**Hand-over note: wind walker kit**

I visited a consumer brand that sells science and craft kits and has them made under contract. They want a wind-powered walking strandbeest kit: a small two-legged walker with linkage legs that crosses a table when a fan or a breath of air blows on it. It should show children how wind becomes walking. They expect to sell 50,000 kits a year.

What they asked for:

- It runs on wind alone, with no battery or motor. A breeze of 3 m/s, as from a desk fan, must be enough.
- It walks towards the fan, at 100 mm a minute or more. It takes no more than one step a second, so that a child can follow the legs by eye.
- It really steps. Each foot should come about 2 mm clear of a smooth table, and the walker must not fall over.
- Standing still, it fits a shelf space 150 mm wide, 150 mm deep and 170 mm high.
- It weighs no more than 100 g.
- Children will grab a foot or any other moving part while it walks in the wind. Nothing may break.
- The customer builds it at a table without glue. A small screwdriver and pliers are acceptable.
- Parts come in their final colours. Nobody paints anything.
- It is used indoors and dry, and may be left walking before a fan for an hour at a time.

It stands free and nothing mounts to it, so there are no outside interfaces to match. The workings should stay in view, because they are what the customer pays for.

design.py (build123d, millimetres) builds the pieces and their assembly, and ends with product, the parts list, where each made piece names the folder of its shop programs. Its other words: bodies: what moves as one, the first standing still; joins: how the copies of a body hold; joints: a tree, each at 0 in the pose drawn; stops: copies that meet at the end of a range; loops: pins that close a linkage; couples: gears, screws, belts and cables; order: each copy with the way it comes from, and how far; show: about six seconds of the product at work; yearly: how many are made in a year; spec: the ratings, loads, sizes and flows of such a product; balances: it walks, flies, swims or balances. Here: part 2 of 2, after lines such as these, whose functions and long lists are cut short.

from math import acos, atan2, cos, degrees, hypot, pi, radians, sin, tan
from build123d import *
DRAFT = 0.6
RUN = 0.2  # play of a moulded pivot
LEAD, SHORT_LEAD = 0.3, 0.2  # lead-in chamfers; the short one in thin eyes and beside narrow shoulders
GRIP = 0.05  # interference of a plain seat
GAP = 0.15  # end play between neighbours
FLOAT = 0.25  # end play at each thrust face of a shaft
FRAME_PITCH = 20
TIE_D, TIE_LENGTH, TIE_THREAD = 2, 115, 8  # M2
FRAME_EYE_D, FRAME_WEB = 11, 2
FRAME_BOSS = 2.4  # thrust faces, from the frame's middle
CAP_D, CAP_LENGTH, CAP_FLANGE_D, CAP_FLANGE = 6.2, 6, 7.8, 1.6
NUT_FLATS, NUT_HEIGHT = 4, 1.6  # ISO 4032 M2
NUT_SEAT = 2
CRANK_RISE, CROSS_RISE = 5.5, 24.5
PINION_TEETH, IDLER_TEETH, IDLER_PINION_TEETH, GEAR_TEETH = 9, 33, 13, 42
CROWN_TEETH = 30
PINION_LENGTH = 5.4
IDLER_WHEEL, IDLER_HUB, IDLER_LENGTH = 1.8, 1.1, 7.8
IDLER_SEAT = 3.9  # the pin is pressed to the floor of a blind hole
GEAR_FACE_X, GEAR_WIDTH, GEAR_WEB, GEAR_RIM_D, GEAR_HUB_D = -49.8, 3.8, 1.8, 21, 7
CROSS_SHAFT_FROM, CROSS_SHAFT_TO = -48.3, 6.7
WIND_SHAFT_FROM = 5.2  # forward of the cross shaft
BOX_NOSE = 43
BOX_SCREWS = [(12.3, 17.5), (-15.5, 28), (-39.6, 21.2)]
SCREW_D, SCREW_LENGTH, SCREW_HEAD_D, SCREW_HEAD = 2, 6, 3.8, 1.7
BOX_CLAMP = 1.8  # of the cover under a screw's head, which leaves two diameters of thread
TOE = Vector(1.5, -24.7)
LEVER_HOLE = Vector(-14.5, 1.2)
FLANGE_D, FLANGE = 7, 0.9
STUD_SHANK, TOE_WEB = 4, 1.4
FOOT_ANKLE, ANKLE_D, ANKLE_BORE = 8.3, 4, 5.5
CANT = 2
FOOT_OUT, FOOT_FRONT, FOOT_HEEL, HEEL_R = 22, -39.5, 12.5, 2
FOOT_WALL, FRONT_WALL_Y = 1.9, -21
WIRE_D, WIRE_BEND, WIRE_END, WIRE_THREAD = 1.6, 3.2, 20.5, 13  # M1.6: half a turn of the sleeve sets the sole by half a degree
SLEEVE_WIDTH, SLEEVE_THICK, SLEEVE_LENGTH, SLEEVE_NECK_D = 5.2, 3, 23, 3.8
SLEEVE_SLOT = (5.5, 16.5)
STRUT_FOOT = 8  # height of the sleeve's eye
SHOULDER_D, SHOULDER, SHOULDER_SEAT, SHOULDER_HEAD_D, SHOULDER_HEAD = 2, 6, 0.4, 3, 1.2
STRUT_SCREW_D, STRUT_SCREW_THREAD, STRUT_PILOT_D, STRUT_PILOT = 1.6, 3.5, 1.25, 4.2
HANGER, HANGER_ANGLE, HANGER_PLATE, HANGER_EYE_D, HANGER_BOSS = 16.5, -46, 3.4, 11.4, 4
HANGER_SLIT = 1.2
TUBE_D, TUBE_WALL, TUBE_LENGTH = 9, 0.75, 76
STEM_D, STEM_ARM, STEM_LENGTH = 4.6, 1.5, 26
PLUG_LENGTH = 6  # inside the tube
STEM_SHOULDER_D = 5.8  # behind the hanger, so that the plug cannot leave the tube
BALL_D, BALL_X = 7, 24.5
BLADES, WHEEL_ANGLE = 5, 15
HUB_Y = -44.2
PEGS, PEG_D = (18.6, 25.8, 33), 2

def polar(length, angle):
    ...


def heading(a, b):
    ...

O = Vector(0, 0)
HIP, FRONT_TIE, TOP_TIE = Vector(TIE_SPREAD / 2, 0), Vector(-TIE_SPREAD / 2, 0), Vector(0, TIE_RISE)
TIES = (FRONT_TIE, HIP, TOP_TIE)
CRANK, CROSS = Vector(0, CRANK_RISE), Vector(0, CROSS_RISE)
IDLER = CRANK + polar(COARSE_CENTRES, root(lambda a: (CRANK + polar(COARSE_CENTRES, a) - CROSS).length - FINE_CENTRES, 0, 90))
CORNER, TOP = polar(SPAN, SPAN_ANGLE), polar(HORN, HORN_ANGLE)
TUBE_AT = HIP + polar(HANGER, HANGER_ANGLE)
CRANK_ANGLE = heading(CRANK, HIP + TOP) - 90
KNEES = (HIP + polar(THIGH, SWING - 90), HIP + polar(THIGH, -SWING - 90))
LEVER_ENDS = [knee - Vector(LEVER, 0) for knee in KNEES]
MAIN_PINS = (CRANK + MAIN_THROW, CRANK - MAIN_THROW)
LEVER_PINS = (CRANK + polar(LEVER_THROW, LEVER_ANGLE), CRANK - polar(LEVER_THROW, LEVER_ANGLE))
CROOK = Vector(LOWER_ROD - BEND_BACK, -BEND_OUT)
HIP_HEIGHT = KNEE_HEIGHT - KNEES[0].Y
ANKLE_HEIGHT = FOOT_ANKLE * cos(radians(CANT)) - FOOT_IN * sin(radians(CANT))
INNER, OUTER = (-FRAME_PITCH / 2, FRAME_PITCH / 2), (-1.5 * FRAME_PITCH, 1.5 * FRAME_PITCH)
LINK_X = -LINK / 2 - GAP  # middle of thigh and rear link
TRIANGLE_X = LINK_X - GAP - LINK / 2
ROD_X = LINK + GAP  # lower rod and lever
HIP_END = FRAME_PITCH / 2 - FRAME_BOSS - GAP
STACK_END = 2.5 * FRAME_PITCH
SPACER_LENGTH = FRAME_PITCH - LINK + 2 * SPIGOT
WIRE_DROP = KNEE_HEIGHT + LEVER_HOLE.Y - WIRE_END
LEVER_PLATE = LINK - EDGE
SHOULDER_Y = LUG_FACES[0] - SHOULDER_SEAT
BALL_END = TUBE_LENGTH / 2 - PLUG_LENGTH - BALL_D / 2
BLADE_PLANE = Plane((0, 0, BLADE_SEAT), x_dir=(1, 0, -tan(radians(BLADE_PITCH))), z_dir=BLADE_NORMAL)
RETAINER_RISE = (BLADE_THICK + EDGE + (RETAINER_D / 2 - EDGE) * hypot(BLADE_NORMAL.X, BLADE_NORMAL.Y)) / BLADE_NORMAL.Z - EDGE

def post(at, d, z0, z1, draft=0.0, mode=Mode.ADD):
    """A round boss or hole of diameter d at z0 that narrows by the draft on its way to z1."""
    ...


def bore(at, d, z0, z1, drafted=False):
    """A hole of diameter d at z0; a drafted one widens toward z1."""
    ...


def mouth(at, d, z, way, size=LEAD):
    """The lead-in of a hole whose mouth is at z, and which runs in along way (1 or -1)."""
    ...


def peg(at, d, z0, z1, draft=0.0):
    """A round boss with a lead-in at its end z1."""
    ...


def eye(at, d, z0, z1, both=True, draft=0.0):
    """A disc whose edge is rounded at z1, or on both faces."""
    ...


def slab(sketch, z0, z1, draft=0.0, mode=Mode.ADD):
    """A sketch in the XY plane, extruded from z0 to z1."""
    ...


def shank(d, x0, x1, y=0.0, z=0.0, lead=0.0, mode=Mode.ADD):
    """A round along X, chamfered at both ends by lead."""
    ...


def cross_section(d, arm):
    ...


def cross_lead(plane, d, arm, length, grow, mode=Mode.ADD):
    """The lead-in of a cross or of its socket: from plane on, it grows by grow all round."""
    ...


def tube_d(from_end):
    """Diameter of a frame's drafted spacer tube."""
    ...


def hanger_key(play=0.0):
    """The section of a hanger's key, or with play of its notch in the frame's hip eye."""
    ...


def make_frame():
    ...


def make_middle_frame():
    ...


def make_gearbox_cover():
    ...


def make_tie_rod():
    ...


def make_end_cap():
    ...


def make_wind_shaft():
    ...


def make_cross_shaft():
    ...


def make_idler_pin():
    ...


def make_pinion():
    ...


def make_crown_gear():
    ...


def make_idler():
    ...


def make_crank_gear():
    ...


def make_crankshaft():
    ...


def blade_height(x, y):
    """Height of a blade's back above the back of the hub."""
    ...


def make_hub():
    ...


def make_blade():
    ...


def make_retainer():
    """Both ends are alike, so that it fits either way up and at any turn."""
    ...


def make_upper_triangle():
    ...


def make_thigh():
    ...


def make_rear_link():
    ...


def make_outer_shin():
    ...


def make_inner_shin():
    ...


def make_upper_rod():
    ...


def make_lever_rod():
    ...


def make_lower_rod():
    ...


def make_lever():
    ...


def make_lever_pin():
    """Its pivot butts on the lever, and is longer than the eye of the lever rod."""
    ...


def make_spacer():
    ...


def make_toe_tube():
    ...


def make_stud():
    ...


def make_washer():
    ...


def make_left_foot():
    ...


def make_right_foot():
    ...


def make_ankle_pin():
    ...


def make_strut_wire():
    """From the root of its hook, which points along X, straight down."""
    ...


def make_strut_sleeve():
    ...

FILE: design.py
# Balance tube


def make_hanger():
    """The plate lies about z = 0, and the hub reaches along +Z to the frame."""
    end, half = Vector(HANGER, 0), HANGER_PLATE / 2
    hub_end = FRAME_PITCH / 2 - FRAME_BOSS - half
    with BuildPart() as hanger:
        with BuildSketch() as plate:
            Polygon((0, -5.4), (HANGER, -4), (HANGER, 4), (0, 5.4), align=None)
        slab(plate.sketch, 0.2 - half, half - 0.2)
        for way in (-1, 1):
            eye(O, HANGER_EYE_D, 0, way * half, both=False, draft=DRAFT)
            eye(end, 8.8, 0, way * half, both=False, draft=DRAFT)
        post(O, 8.6, half, hub_end, DRAFT)
        slab(hanger_key(), 0, hub_end + FRAME_BOSS + FRAME_WEB / 4, DRAFT)
        post(end, 8, -half, -half - HANGER_BOSS, DRAFT)
        bore(O, tube_d(0) - GRIP, -half, hub_end, drafted=True)
        mouth(O, tube_d(0) - GRIP, hub_end, -1, LEAD + 0.15)
        socket = Pos(end) * Rot(0, 0, 45)
        slab(socket * cross_section(STEM_D - GRIP, STEM_ARM - GRIP), -half, half, mode=Mode.SUBTRACT)
        slab(socket * cross_section(STEM_D + RUN, STEM_ARM + RUN), -half - HANGER_BOSS, -half, DRAFT, Mode.SUBTRACT)
        cross_lead(Plane(socket).offset(half - LEAD), STEM_D - GRIP, STEM_ARM - GRIP, LEAD, LEAD, Mode.SUBTRACT)
        with BuildSketch() as slit:
            with Locations(socket):
                Rectangle(HANGER_SLIT, HANGER_EYE_D)
        slab(slit.sketch, -half - HANGER_BOSS, -half - 1, DRAFT, Mode.SUBTRACT)
    return hanger.part


def make_plug():
    """The stem points along -X from the end of the tube."""
    inside = TUBE_D - 2 * TUBE_WALL + GRIP
    with BuildPart() as plug:
        extrude(Plane.YZ * cross_section(STEM_D, STEM_ARM), 2 * LEAD - STEM_LENGTH)
        cross_lead(Plane.YZ.offset(2 * LEAD - STEM_LENGTH), STEM_D, STEM_ARM, -2 * LEAD, -LEAD)
        extrude(Plane.YZ * cross_section(STEM_SHOULDER_D, STEM_ARM), TUBE_LENGTH / 2 + HANGER_PLATE + FLOAT - STACK_END)
        shank(TUBE_D - 0.4, -1.2, 0, lead=0.2)
        extrude(Plane.YZ * cross_section(inside - 0.8, STEM_ARM), PLUG_LENGTH - 2)
        shank(inside, PLUG_LENGTH - 2.6, PLUG_LENGTH - 1.2, lead=0.3)
        shank(2.4, PLUG_LENGTH - 1.2, PLUG_LENGTH)
    return plug.part


def make_tube():
    with BuildPart() as tube:
        shank(TUBE_D, -TUBE_LENGTH / 2, TUBE_LENGTH / 2)
        shank(TUBE_D - 2 * TUBE_WALL, -TUBE_LENGTH / 2, TUBE_LENGTH / 2, mode=Mode.SUBTRACT)
    return tube.part


# Standard parts


def make_screw():
    with BuildPart() as screw:
        post(O, SCREW_D, 0, 1.6 - SCREW_LENGTH)
        post(O, SCREW_D, 1.6 - SCREW_LENGTH, -SCREW_LENGTH, 26.5)
        post(O, SCREW_HEAD_D, 0, SCREW_HEAD - 0.04)
        fillet(screw.edges().group_by(Axis.Z)[-1], 0.7)
        slab(cross_section(2.2, 0.5), 0.8, SCREW_HEAD, mode=Mode.SUBTRACT)
    return screw.part


def make_strut_screw():
    with BuildPart() as screw:
        post(O, SHOULDER_HEAD_D, 0, SHOULDER_HEAD)
        fillet(screw.edges().group_by(Axis.Z)[-1], 0.5)
        slab(cross_section(1.8, 0.4), 0.4, SHOULDER_HEAD, mode=Mode.SUBTRACT)
        post(O, SHOULDER_D, 0, -SHOULDER)
        peg(O, STRUT_SCREW_D, -SHOULDER, -SHOULDER - STRUT_SCREW_THREAD)
    return screw.part


def make_nut():
    with BuildPart() as nut:
        with BuildSketch():
            RegularPolygon(NUT_FLATS / 2, 6, major_radius=False)
            Circle(TIE_D / 2, mode=Mode.SUBTRACT)
        extrude(amount=NUT_HEIGHT)
    return nut.part


def make_ball():
    with BuildPart() as ball:
        Sphere(BALL_D / 2)
    return ball.part


# Places


def point(x, at):
    return [x, at.X, at.Y + HIP_HEIGHT]


def side(x, at=O, angle=0.0, way=1):
    """The place of a piece that is drawn in side view, turned by angle; way -1 turns its Z to -x."""
    return Plane(point(x, at), x_dir=(0, cos(radians(angle)), sin(radians(angle))), z_dir=(way, 0, 0)).location


def across(x, at, angle=0.0, way=1):
    """The place of a piece that is drawn along X."""
    return Pos(*point(x, at)) * Rot(angle, 0, 0) * Rot(0, 0, 90 - 90 * way)


def meshed(angle, teeth, line, other_teeth):
    """The angle of the gear that meshes with one at angle; line points from this one to the other."""
    return line + 180 + 180 / other_teeth - (angle - line) * teeth / other_teeth


LEGS = (0, 1)  # the right leg, on the gear side, and the left one
OUTWARD = (-1, 1)
FIRST = (OUTER[0], INNER[1])  # each leg's plane toward -x
PLANES = [(leg, x) for leg in LEGS for x in (INNER[leg], OUTER[leg])]
IDLER_ANGLE = meshed(CRANK_ANGLE, GEAR_TEETH, heading(CRANK, IDLER), IDLER_PINION_TEETH)
PINION_ANGLE = meshed(IDLER_ANGLE, IDLER_TEETH, heading(IDLER, CROSS), PINION_TEETH)
IDLER_X = -2 * FRAME_PITCH - FRAME_BOSS - GAP
WHEEL = Plane(point(0, Vector(HUB_Y, CROSS_RISE)), x_dir=(1, 0, 0), z_dir=(0, -1, 0)).location * Rot(0, 0, WHEEL_ANGLE)
ARMS = [WHEEL * Rot(0, 0, 360 * k / BLADES) for k in range(BLADES)]
RETAINER_SEAT = Pos(0, PEGS[1], blade_height(0, PEGS[1]) + RETAINER_RISE)


def spacers(leg):
    """Middle and place in side view of a leg's spacers: knee, rear knee, rear corner and top."""
    lower = FIRST[leg] + FRAME_PITCH / 2
    upper = lower + TRIANGLE_X
    return [(lower, KNEES[leg]), (lower, KNEES[leg] + CORNER), (upper, HIP + CORNER), (upper, HIP + TOP)]


def spacer_end(leg, k, way, beyond=0.0):
    x, at = spacers(leg)[k]
    return side(x + way * (SPACER_LENGTH / 2 + beyond), at, way=way)


def ankle(leg, y=0.0):
    return [INNER[leg], KNEES[leg].X + y, ANKLE_HEIGHT]


def strut_eye(leg, y=LEVER_HOLE.X):
    return [OUTER[leg], KNEES[leg].X + y, STRUT_FOOT]


def foot_place(leg):
    return Pos(*ankle(leg)) * Rot(0, -OUTWARD[leg] * CANT, 0) * Pos(0, 0, -FOOT_ANKLE)


# Spacer and end of each leg's studs; the left upper rod lies between its triangles and needs none.
STUDS = ([(0, -1), (0, 1), (2, 1), (3, 1)], [(0, -1), (0, 1), (2, 1)])
ANKLE_PINS = [(FRONT_WALL_Y - FOOT_WALL / 2, 1), (FOOT_HEEL, -1)]  # the knurled end, which is pressed flush, and way

if __name__ == "__main__":
    frame, tie_rod, end_cap, nut, screw, pinion = make_frame(), make_tie_rod(), make_end_cap(), make_nut(), make_screw(), make_pinion()
    blade, retainer, hanger, plug = make_blade(), make_retainer(), make_hanger(), make_plug()
    upper_triangle, thigh, rear_link = make_upper_triangle(), make_thigh(), make_rear_link()
    inner_shin, outer_shin, spacer, toe_tube = make_inner_shin(), make_outer_shin(), make_spacer(), make_toe_tube()
    upper_rod, lower_rod, lever_rod, lever, lever_pin = make_upper_rod(), make_lower_rod(), make_lever_rod(), make_lever(), make_lever_pin()
    stud, washer, ankle_pin = make_stud(), make_washer(), make_ankle_pin()
    strut_wire, strut_sleeve, strut_screw = make_strut_wire(), make_strut_sleeve(), make_strut_screw()
    assembly = Compound(children=[
        side(0) * make_middle_frame(),  # Middle frame-1
        side(0) * make_gearbox_cover(),  # Gearbox cover-1
        *[side(k * FRAME_PITCH) * frame for k in (-1, 1, -2, 2)],  # Frame
        *[across(0, at) * tie_rod for at in TIES],  # Tie rod
        *[side(way * STACK_END, at, way=way) * end_cap for way in OUTWARD for at in TIES],  # End cap
        *[side(way * (STACK_END + CAP_LENGTH - NUT_SEAT), at, way=way) * nut for way in OUTWARD for at in TIES],  # Nut
        *[side(-BOX_CLAMP, Vector(at), way=-1) * screw for at in BOX_SCREWS],  # Screw
        *[spacer_end(leg, 1, -1, FLANGE) * screw for leg in LEGS],  # Screw
        *[side(OUTER[leg] + OUTWARD[leg] * TOE_WEB / 2, KNEES[leg] + TOE, way=OUTWARD[leg]) * screw for leg in LEGS],  # Screw
        Plane(point(0, CROSS - Vector(WIND_SHAFT_FROM, 0)), z_dir=(0, -1, 0)).location * make_wind_shaft(),  # Wind shaft-1
        Plane(point(0, CROSS - Vector(WIND_SHAFT_FROM + GAP + PINION_LENGTH, 0)), x_dir=(-1, 0, 0), z_dir=(0, 1, 0)).location * pinion,  # Pinion-1
        WHEEL * make_hub(),  # Hub-1
        *[arm * BLADE_PLANE.location * blade for arm in ARMS],  # Blade
        *[arm * RETAINER_SEAT * retainer for arm in ARMS],  # Retainer
        side(CROSS_SHAFT_FROM, CROSS) * make_cross_shaft(),  # Cross shaft-1
        side(0, CROSS) * make_crown_gear(),  # Crown gear-1
        side(CROSS_SHAFT_FROM + PINION_LENGTH, CROSS, PINION_ANGLE, way=-1) * pinion,  # Pinion-2
        side(IDLER_SEAT - FRAME_BOSS - 2 * FRAME_PITCH, IDLER, way=-1) * make_idler_pin(),  # Idler pin-1
        side(IDLER_X, IDLER, IDLER_ANGLE, way=-1) * make_idler(),  # Idler-1
        side(GEAR_FACE_X, CRANK, CRANK_ANGLE) * make_crank_gear(),  # Crank gear-1
        across(0, CRANK, CRANK_ANGLE) * make_crankshaft(),  # Crankshaft-1
        *[side(x + TRIANGLE_X, HIP) * upper_triangle for leg, x in PLANES],  # Upper triangle
        *[side(x + LINK_X, HIP, heading(HIP, KNEES[leg])) * thigh for leg, x in PLANES],  # Thigh
        *[side(x + LINK_X, HIP + CORNER, heading(HIP, KNEES[leg])) * rear_link for leg, x in PLANES],  # Rear link
        *[side(INNER[leg], KNEES[leg]) * inner_shin for leg in LEGS],  # Inner shin
        *[side(OUTER[leg], KNEES[leg]) * outer_shin for leg in LEGS],  # Outer shin
        *[across(x, at) * spacer for leg in LEGS for x, at in spacers(leg)],  # Spacer
        *[across(FIRST[leg] + FRAME_PITCH / 2, KNEES[leg] + TOE) * toe_tube for leg in LEGS],  # Toe tube
        *[spacer_end(leg, *end) * stud for leg in LEGS for end in STUDS[leg]],  # Stud
        *[spacer_end(leg, 1, -1) * washer for leg in LEGS],  # Washer
        *[side(INNER[leg] - GAP, MAIN_PINS[leg], heading(MAIN_PINS[leg], HIP + TOP)) * upper_rod for leg in LEGS],  # Upper rod
        *[side(INNER[leg] + ROD_X, MAIN_PINS[leg], heading(MAIN_PINS[leg], KNEES[leg])) * lower_rod for leg in LEGS],  # Lower rod
        *[side(OUTER[leg], LEVER_PINS[leg], heading(LEVER_PINS[leg], LEVER_ENDS[leg])) * lever_rod for leg in LEGS],  # Lever rod
        *[side(OUTER[leg] + ROD_X, KNEES[leg]) * lever for leg in LEGS],  # Lever
        *[side(OUTER[leg] + LINK_X, LEVER_ENDS[leg], way=-1) * lever_pin for leg in LEGS],  # Lever pin
        *[Pos(*point(OUTER[leg], KNEES[leg] + LEVER_HOLE)) * strut_wire for leg in LEGS],  # Strut wire
        *[Plane(strut_eye(leg), x_dir=(0, 0, 1), z_dir=(0, 1, 0)).location * strut_sleeve for leg in LEGS],  # Strut sleeve
        *[Plane(strut_eye(leg, SHOULDER_Y + SHOULDER), z_dir=(0, 1, 0)).location * strut_screw for leg in LEGS],  # Strut screw
        foot_place(0) * make_right_foot(),  # Right foot-1
        foot_place(1) * make_left_foot(),  # Left foot-1
        *[Plane(ankle(leg, y), z_dir=(0, way, 0)).location * ankle_pin for leg in LEGS for y, way in ANKLE_PINS],  # Ankle pin
        *[side(way * (STACK_END - HANGER_PLATE / 2), HIP, HANGER_ANGLE, -way) * hanger for way in OUTWARD],  # Hanger
        *[across(way * TUBE_LENGTH / 2, TUBE_AT, HANGER_ANGLE + 45, -way) * plug for way in OUTWARD],  # Plug
        across(0, TUBE_AT) * make_tube(),  # Tube-1
        Pos(*point(BALL_X, TUBE_AT)) * make_ball(),  # Ball-1
    ])

YELLOW, MILKY = "#fbe34a plastic", "#ece4ee plastic"
YELLOW_PIECES = ["Frame", "End cap", "Hub", "Upper triangle", "Thigh", "Rear link",
                 "Inner shin", "Outer shin", "Spacer", "Toe tube", "Stud", "Washer", "Upper rod", "Lower rod", "Lever rod", "Lever", "Lever pin",
                 "Right foot", "Left foot", "Hanger", "Plug"]


def made(name, material, finish, **more):
    return {name: {"folder": name.lower().replace(" ", "_"), "material": material, "finish": finish, **more}}


def m1_6(male, start, end):
    return [{"male": male, "d": WIRE_D, "pitch": 0.35, "from": start, "to": end}]


def copies(name, *numbers):
    return [f"{name}-{n}" for n in numbers]


X, Y, Z = [1, 0, 0], [0, 1, 0], [0, 0, 1]
SIDES = ("right", "left")
FEET = ("Right foot-1", "Left foot-1")
REDUCTION = CROWN_TEETH / PINION_TEETH * IDLER_TEETH / PINION_TEETH * GEAR_TEETH / IDLER_PINION_TEETH


def leg_bodies(leg):
    name, n, inner, outer, s = SIDES[leg], leg + 1, 2 * leg + 1, 2 * leg + 2, 4 * leg
    return {
        f"{name} upper triangles": copies("Upper triangle", inner, outer) + copies("Spacer", s + 3, s + 4) + copies("Stud", *range(s + 3, s + 1 + len(STUDS[leg]))),
        f"{name} inner thigh": copies("Thigh", inner),
        f"{name} outer thigh": copies("Thigh", outer),
        f"{name} inner rear link": copies("Rear link", inner),
        f"{name} outer rear link": copies("Rear link", outer),
        f"{name} shin": [f"{piece}-{n}" for piece in ("Inner shin", "Outer shin", "Toe tube", "Washer")]
        + copies("Spacer", s + 1, s + 2) + copies("Stud", s + 1, s + 2) + copies("Screw", 3 + n, 5 + n),
        f"{name} upper rod": copies("Upper rod", n),
        f"{name} lower rod": copies("Lower rod", n),
        f"{name} lever rod": copies("Lever rod", n),
        f"{name} lever": [f"Lever-{n}", f"Lever pin-{n}"],
        f"{name} strut": [f"Strut wire-{n}", f"Strut sleeve-{n}"],
        f"{name} foot": [FEET[leg], f"Strut screw-{n}"] + copies("Ankle pin", inner, outer),
    }


def leg_joins(leg):
    n, s = leg + 1, 4 * leg
    shins, triangles = [f"Inner shin-{n}", f"Outer shin-{n}"], copies("Upper triangle", 2 * leg + 1, 2 * leg + 2)
    pressed = [(pin, shin) for pin in copies("Spacer", s + 1, s + 2) + [f"Toe tube-{n}"] for shin in shins]
    pressed += [(pin, triangle) for pin in copies("Spacer", s + 3, s + 4) for triangle in triangles]
    pressed += [(f"Stud-{s + k + 1}", f"Spacer-{s + spacer + 1}") for k, (spacer, _) in enumerate(STUDS[leg])]
    pressed += [(f"Ankle pin-{2 * leg + k}", FEET[leg]) for k in (1, 2)]
    pressed += [(f"Lever pin-{n}", f"Lever-{n}")]
    return [[*pair, "press"] for pair in pressed] + [[f"{rod}-{n}", "Crankshaft-1", "snap"] for rod in ("Upper rod", "Lower rod", "Lever rod")]


def hinge(name, on, moves, at, axis=X):
    return {"name": name, "type": "hinge", "on": on, "moves": moves, "at": at, "axis": axis}


def leg_joints(leg):
    name, inner, outer, knee = SIDES[leg], INNER[leg], OUTER[leg], KNEES[leg]
    return [
        hinge(f"{name} hip", "frame", f"{name} inner thigh", point(inner + HIP_END / 2, HIP)),
        hinge(f"{name} outer hip", "frame", f"{name} outer thigh", point(outer + HIP_END / 2, HIP)),
        hinge(f"{name} rocker", "frame", f"{name} upper triangles", point(inner + TRIANGLE_X, HIP)),
        hinge(f"{name} knee", f"{name} inner thigh", f"{name} shin", point(inner + LINK_X, knee)),
        hinge(f"{name} inner corner", f"{name} upper triangles", f"{name} inner rear link", point(inner, HIP + CORNER)),
        hinge(f"{name} outer corner", f"{name} upper triangles", f"{name} outer rear link", point(outer, HIP + CORNER)),
        hinge(f"{name} upper rod", "crank", f"{name} upper rod", point(inner, MAIN_PINS[leg])),
        hinge(f"{name} lower rod", "crank", f"{name} lower rod", point(inner + ROD_X, MAIN_PINS[leg])),
        hinge(f"{name} lever rod", "crank", f"{name} lever rod", point(outer, LEVER_PINS[leg])),
        hinge(f"{name} lever", f"{name} shin", f"{name} lever", point(outer + ROD_X, knee)),
        hinge(f"{name} ankle", f"{name} shin", f"{name} foot", ankle(leg), Y),
        {"name": f"{name} strut", "type": "ball", "on": f"{name} lever", "moves": f"{name} strut", "at": point(outer + ROD_X, knee + LEVER_HOLE), "axis": Z},
    ]


def leg_loops(leg):
    name, inner, outer, knee = SIDES[leg], INNER[leg], OUTER[leg], KNEES[leg]
    pins = [
        ("outer thigh", "shin", point(outer + LINK_X, knee)),
        ("inner rear link", "shin", point(inner + LINK_X, knee + CORNER)),
        ("outer rear link", "shin", point(outer + LINK_X, knee + CORNER)),
        ("upper rod", "upper triangles", point(inner, HIP + TOP)),
        ("lower rod", "shin", point(inner + ROD_X, knee)),
        ("lever rod", "lever", point(outer, LEVER_ENDS[leg])),
    ]
    return [{"between": [f"{name} {a}", f"{name} {b}"], "at": at, "axis": X} for a, b, at in pins] + [
        {"between": [f"{name} strut", f"{name} foot"], "type": "ball", "at": strut_eye(leg)}]


def put(names, way, travel):
    return {"put": [names] if isinstance(names, str) else names, "from": list(way), "travel": travel}


def put_round(name, *moves):
    return {"put": [name], "path": [list(move) for move in moves]}


def along(angle, length=1.0):
    """A move in side view."""
    return (0, *tuple(polar(length, angle))[:2])


RIGHT, LEFT, FRONT, REAR, BELOW = (-1, 0, 0), (1, 0, 0), (0, -1, 0), (0, 1, 0), (0, 0, -1)


def inner_plane_steps(leg):
    n, way, rise = leg + 1, (OUTWARD[leg], 0, 0), heading(MAIN_PINS[leg], HIP + TOP)
    return [
        put(f"Rear link-{2 * leg + 1}", REAR, 40),
        put_round(f"Upper rod-{n}", along(rise, 6), (1.5, 0, 0), along(rise, 40)),
        put(f"Lower rod-{n}", along(heading(MAIN_PINS[leg], KNEES[leg]) + heading(O, CROOK)), 45),
        put(f"Inner shin-{n}", BELOW, 40),
        # Each is squeezed home by itself, with the other jaw behind the shin or triangle.
        *[put(name, way, 45) for name in copies("Spacer", *range(4 * leg + 1, 4 * leg + 5)) + [f"Toe tube-{n}"]],
    ]


def lever_group(leg):
    """The wire goes through the lever thread first, and is swung down round its bend."""
    n, land = leg + 1, ROD_X + LEVER_PLATE / 4
    swing = {"at": point(OUTER[leg] + land, KNEES[leg] + LEVER_HOLE - Vector(0, land)), "axis": Y, "angle": 90}
    return {"group": f"lever {n}", "steps": [
        {"put": [f"Lever-{n}"]}, {**put(f"Strut wire-{n}", LEFT, 25), "turn": swing}, put(f"Strut sleeve-{n}", BELOW, 15)]}


def lever_rod_step(leg):
    return put_round(f"Lever rod-{leg + 1}", along(heading(LEVER_PINS[leg], LEVER_ENDS[leg]), 6), (0, -8, -10), (0, 0, -40))


def cap_steps(numbers, way):
    return [step for k in numbers for step in (
        {"group": f"cap {k}", "steps": [{"put": [f"End cap-{k}"]}, put(f"Nut-{k}", way, 5)]}, put(f"@cap {k}", way, 15))]


def foot_steps(leg):
    return [put(FEET[leg], BELOW, 20), put(f"Ankle pin-{2 * leg + 1}", FRONT, 40), put(f"Ankle pin-{2 * leg + 2}", REAR, 30), put(f"Strut screw-{leg + 1}", REAR, 35)]


ORDER = [
    {"put": ["Middle frame-1"]},
    {"group": "wind shaft", "steps": [{"put": ["Wind shaft-1"]}, put("Pinion-1", REAR, 10)]},
    put("@wind shaft", RIGHT, 15),
    {"group": "cross shaft", "steps": [{"put": ["Cross shaft-1"]}, put("Crown gear-1", LEFT, 15)]},
    put("@cross shaft", RIGHT, 20),
    put("Gearbox cover-1", RIGHT, 55),
    put(copies("Screw", 1, 2, 3), RIGHT, 15),
    # The tie rods go in first; the crankshaft's collars then hold three frames together on them.
    put(copies("Tie rod", 1, 2, 3), RIGHT, 70),
    put("Thigh-1", RIGHT, 60), put("Upper triangle-1", RIGHT, 55), put("Frame-1", RIGHT, 50),
    put("Upper triangle-3", LEFT, 60), put("Thigh-3", LEFT, 55), put("Frame-2", LEFT, 50),
    put("Crankshaft-1", BELOW, 60),
    # The left leg, closed by its frame, hanger and caps
    *inner_plane_steps(1),
    put_round("Stud-5", (-6, 0, 0), (0, 0, -50)), put("Washer-2", RIGHT, 45), put("Screw-5", RIGHT, 45),
    put("Upper triangle-4", LEFT, 40), put("Thigh-4", LEFT, 35), put("Rear link-4", LEFT, 25), put("Outer shin-2", LEFT, 25),
    lever_rod_step(1), lever_group(1), put("@lever 2", LEFT, 25), put_round("Lever pin-2", (-6.5, 0, 0), (0, 0, -50)),
    put(copies("Stud", 6, 7) + ["Screw-7"], LEFT, 20),
    put("Frame-4", LEFT, 30), put("Hanger-2", LEFT, 25), *cap_steps((4, 5, 6), LEFT),
    # The right leg, pressed toward those caps
    *inner_plane_steps(0),
    put_round("Stud-2", (6, 0, 0), (0, 0, -50)), put_round("Stud-3", (5, 0, 0), (0, 30, 0)), put_round("Stud-4", (5, 0, 0), (0, 0, 40)),
    lever_group(0), put("@lever 1", RIGHT, 35), lever_rod_step(0), put("Lever pin-1", RIGHT, 25),
    put("Outer shin-1", RIGHT, 30), put("Thigh-2", RIGHT, 40), put("Rear link-2", RIGHT, 30), put("Upper triangle-2", RIGHT, 30),
    put(["Stud-1", "Washer-1", "Screw-6"], RIGHT, 25), put("Screw-4", RIGHT, 25),
    put("Frame-3", RIGHT, 30),
    # Balance tube, gears, feet and wind wheel
    {"group": "balance tube", "steps": [{"put": ["Tube-1"]}, put("Plug-2", LEFT, 10), put("Ball-1", RIGHT, 75), put("Plug-1", RIGHT, 10)]},
    put("@balance tube", RIGHT, 125),
    put("Hanger-1", RIGHT, 25), *cap_steps((1, 2, 3), RIGHT),
    {"group": "idler", "steps": [{"put": ["Idler pin-1"]}, put("Idler-1", LEFT, 15)]},
    put("Pinion-2", RIGHT, 25), put("@idler", RIGHT, 25), put("Crank gear-1", RIGHT, 20),
    *foot_steps(0), *foot_steps(1),
    {"group": "wind wheel", "steps": [{"put": ["Hub-1"]}, put(copies("Blade", *range(1, BLADES + 1)), FRONT, 15), put(copies("Retainer", *range(1, BLADES + 1)), FRONT, 10)]},
    # A slotted shim between the gearbox's nose and the shaft's collar backs this press, and is then drawn out.
    put("@wind wheel", FRONT, 20),
]

# Wind from the front turns the wheel anticlockwise, and the walker steps into it; the ball rolls to the standing foot.
STEP = 180 * REDUCTION
BALL_RANGE = [-BALL_END - BALL_X, BALL_END - BALL_X]

product = {
    "name": "Wind-driven two-legged walker kit",
    "yearly": 50000,
    "pieces": {
        # Clear, so that the first gear stage stays in view
        **made("Middle frame", "ABS", "clear"),
        **made("Gearbox cover", "ABS", "clear"),
        **{name: entry for piece in YELLOW_PIECES for name, entry in made(piece, "ABS", YELLOW).items()},
        # The strut's thread is a setting and is not drawn tight: the sleeve turns only while the strut screw is out.
        **made("Strut sleeve", "ABS", YELLOW, threads=m1_6(False, [SLEEVE_SLOT[1], 0, 0], [SLEEVE_LENGTH, 0, 0])),
        **made("Crankshaft", "acetal (POM)", YELLOW),
        **made("Idler", "acetal (POM)", YELLOW),
        **made("Crank gear", "acetal (POM)", YELLOW),
        **made("Crown gear", "acetal (POM)", "white plastic"),
        **made("Pinion", "acetal (POM)", "white plastic"),
        **made("Blade", "PP", MILKY),
        **made("Retainer", "PP", MILKY),
        **made("Tube", "PC", "clear"),
        **made("Tie rod", "stainless steel 304", "stainless steel", threads=[
            {"male": True, "d": TIE_D, "pitch": 0.4, "from": [way * TIE_LENGTH / 2, 0, 0], "to": [way * (TIE_LENGTH / 2 - TIE_THREAD), 0, 0]} for way in OUTWARD]),
        **made("Wind shaft", "stainless steel 304", "stainless steel"),
        **made("Cross shaft", "stainless steel 304", "stainless steel"),
        **made("Idler pin", "stainless steel 304", "stainless steel"),
        **made("Ankle pin", "stainless steel 304", "stainless steel"),
        **made("Strut wire", "stainless steel 304", "stainless steel", threads=m1_6(True, [0, 0, -WIRE_DROP], [0, 0, WIRE_THREAD - WIRE_DROP])),
        "Screw": {"bought": f"TAPPING {SCREW_D}x{SCREW_LENGTH}"},
        "Strut screw": {"bought": f"shoulder screw for plastics {STRUT_SCREW_D} x {STRUT_SCREW_THREAD}, shoulder {SHOULDER_D} x {SHOULDER}",
                        "material": "steel", "finish": "zinc steel", "grams": 0.26, "threads": [
            {"male": True, "d": STRUT_SCREW_D, "pitch": -0.6, "from": [0, 0, -SHOULDER], "to": [0, 0, -SHOULDER - STRUT_SCREW_THREAD]}]},
        "Nut": {"bought": "ISO4032 M2"},
        "Ball": {"bought": f"BALL {BALL_D}"},
    },
    "bodies": {
        "frame": ["Middle frame-1"],
        "wind wheel": ["Hub-1", "Wind shaft-1", "Pinion-1"] + copies("Blade", *range(1, BLADES + 1)) + copies("Retainer", *range(1, BLADES + 1)),
        "cross shaft": ["Cross shaft-1", "Crown gear-1", "Pinion-2"],
        "idler": ["Idler-1"],
        "crank": ["Crankshaft-1", "Crank gear-1"],
        "ball": ["Ball-1"],
        **leg_bodies(0), **leg_bodies(1),
    },
    "joins": [
        *[[a, b, "press"] for a, b in [
            ("Pinion-1", "Wind shaft-1"), ("Hub-1", "Wind shaft-1"), ("Crown gear-1", "Cross shaft-1"), ("Pinion-2", "Cross shaft-1"),
            ("Idler pin-1", "Frame-3"), ("Crank gear-1", "Crankshaft-1"), ("Hanger-1", "Frame-3"), ("Hanger-2", "Frame-4"),
            ("Plug-1", "Hanger-1"), ("Plug-2", "Hanger-2"), ("Plug-1", "Tube-1"), ("Plug-2", "Tube-1")]],
        *[[f"Nut-{k}", f"End cap-{k}", "press"] for k in range(1, 7)],
        *[[f"Retainer-{k}", "Hub-1", "press"] for k in range(1, BLADES + 1)],
        # The forks of the two end frames slide over the crankshaft's ends, and do not snap.
        *[["Crankshaft-1", frame, "snap"] for frame in ("Middle frame-1", "Frame-1", "Frame-2")],
        *leg_joins(0), *leg_joins(1),
    ],
    "joints": [
        hinge("wind wheel", "frame", "wind wheel", point(0, CROSS - Vector(BOX_NOSE / 2, 0)), list(FRONT)),
        hinge("cross shaft", "frame", "cross shaft", point(-FRAME_PITCH, CROSS)),
        hinge("idler", "frame", "idler", point(IDLER_X - IDLER_LENGTH / 2, IDLER)),
        hinge("crank", "frame", "crank", point(0, CRANK)),
        {"name": "ball", "type": "slide", "on": "frame", "moves": "ball", "at": point(BALL_X, TUBE_AT), "axis": X, "range": BALL_RANGE},
        *leg_joints(0), *leg_joints(1),
    ],
    "stops": [{"joint": "ball", "at": end, "between": ["Ball-1", f"Plug-{k + 1}"]} for k, end in enumerate(BALL_RANGE)],
    "loops": leg_loops(0) + leg_loops(1),
    "couples": [
        {"follows": "cross shaft", "drive": "wind wheel", "ratio": PINION_TEETH / CROWN_TEETH, "between": ["Crown gear-1", "Pinion-1"]},
        {"follows": "idler", "drive": "cross shaft", "ratio": -PINION_TEETH / IDLER_TEETH, "between": ["Idler-1", "Pinion-2"]},
        {"follows": "crank", "drive": "idler", "ratio": -IDLER_PINION_TEETH / GEAR_TEETH, "between": ["Crank gear-1", "Idler-1"]},
    ],
    # Moving air is the only supply: there is no motor, cell, board or cable.
    "order": ORDER,
    "show": [{"move": {"wind wheel": (k + 1) * STEP, "ball": BALL_RANGE[1 - k % 2]}, "seconds": 1.5, "steady": True} for k in range(4)],
    "balances": True,
    "spec": {
        "grams": 75,
        "loads": [{"joint": "crank", "newton_metres": 0.015}],  # 0.5 mN m from a wind of 3 m/s, times 39.5, less a quarter for the gears
    },
}
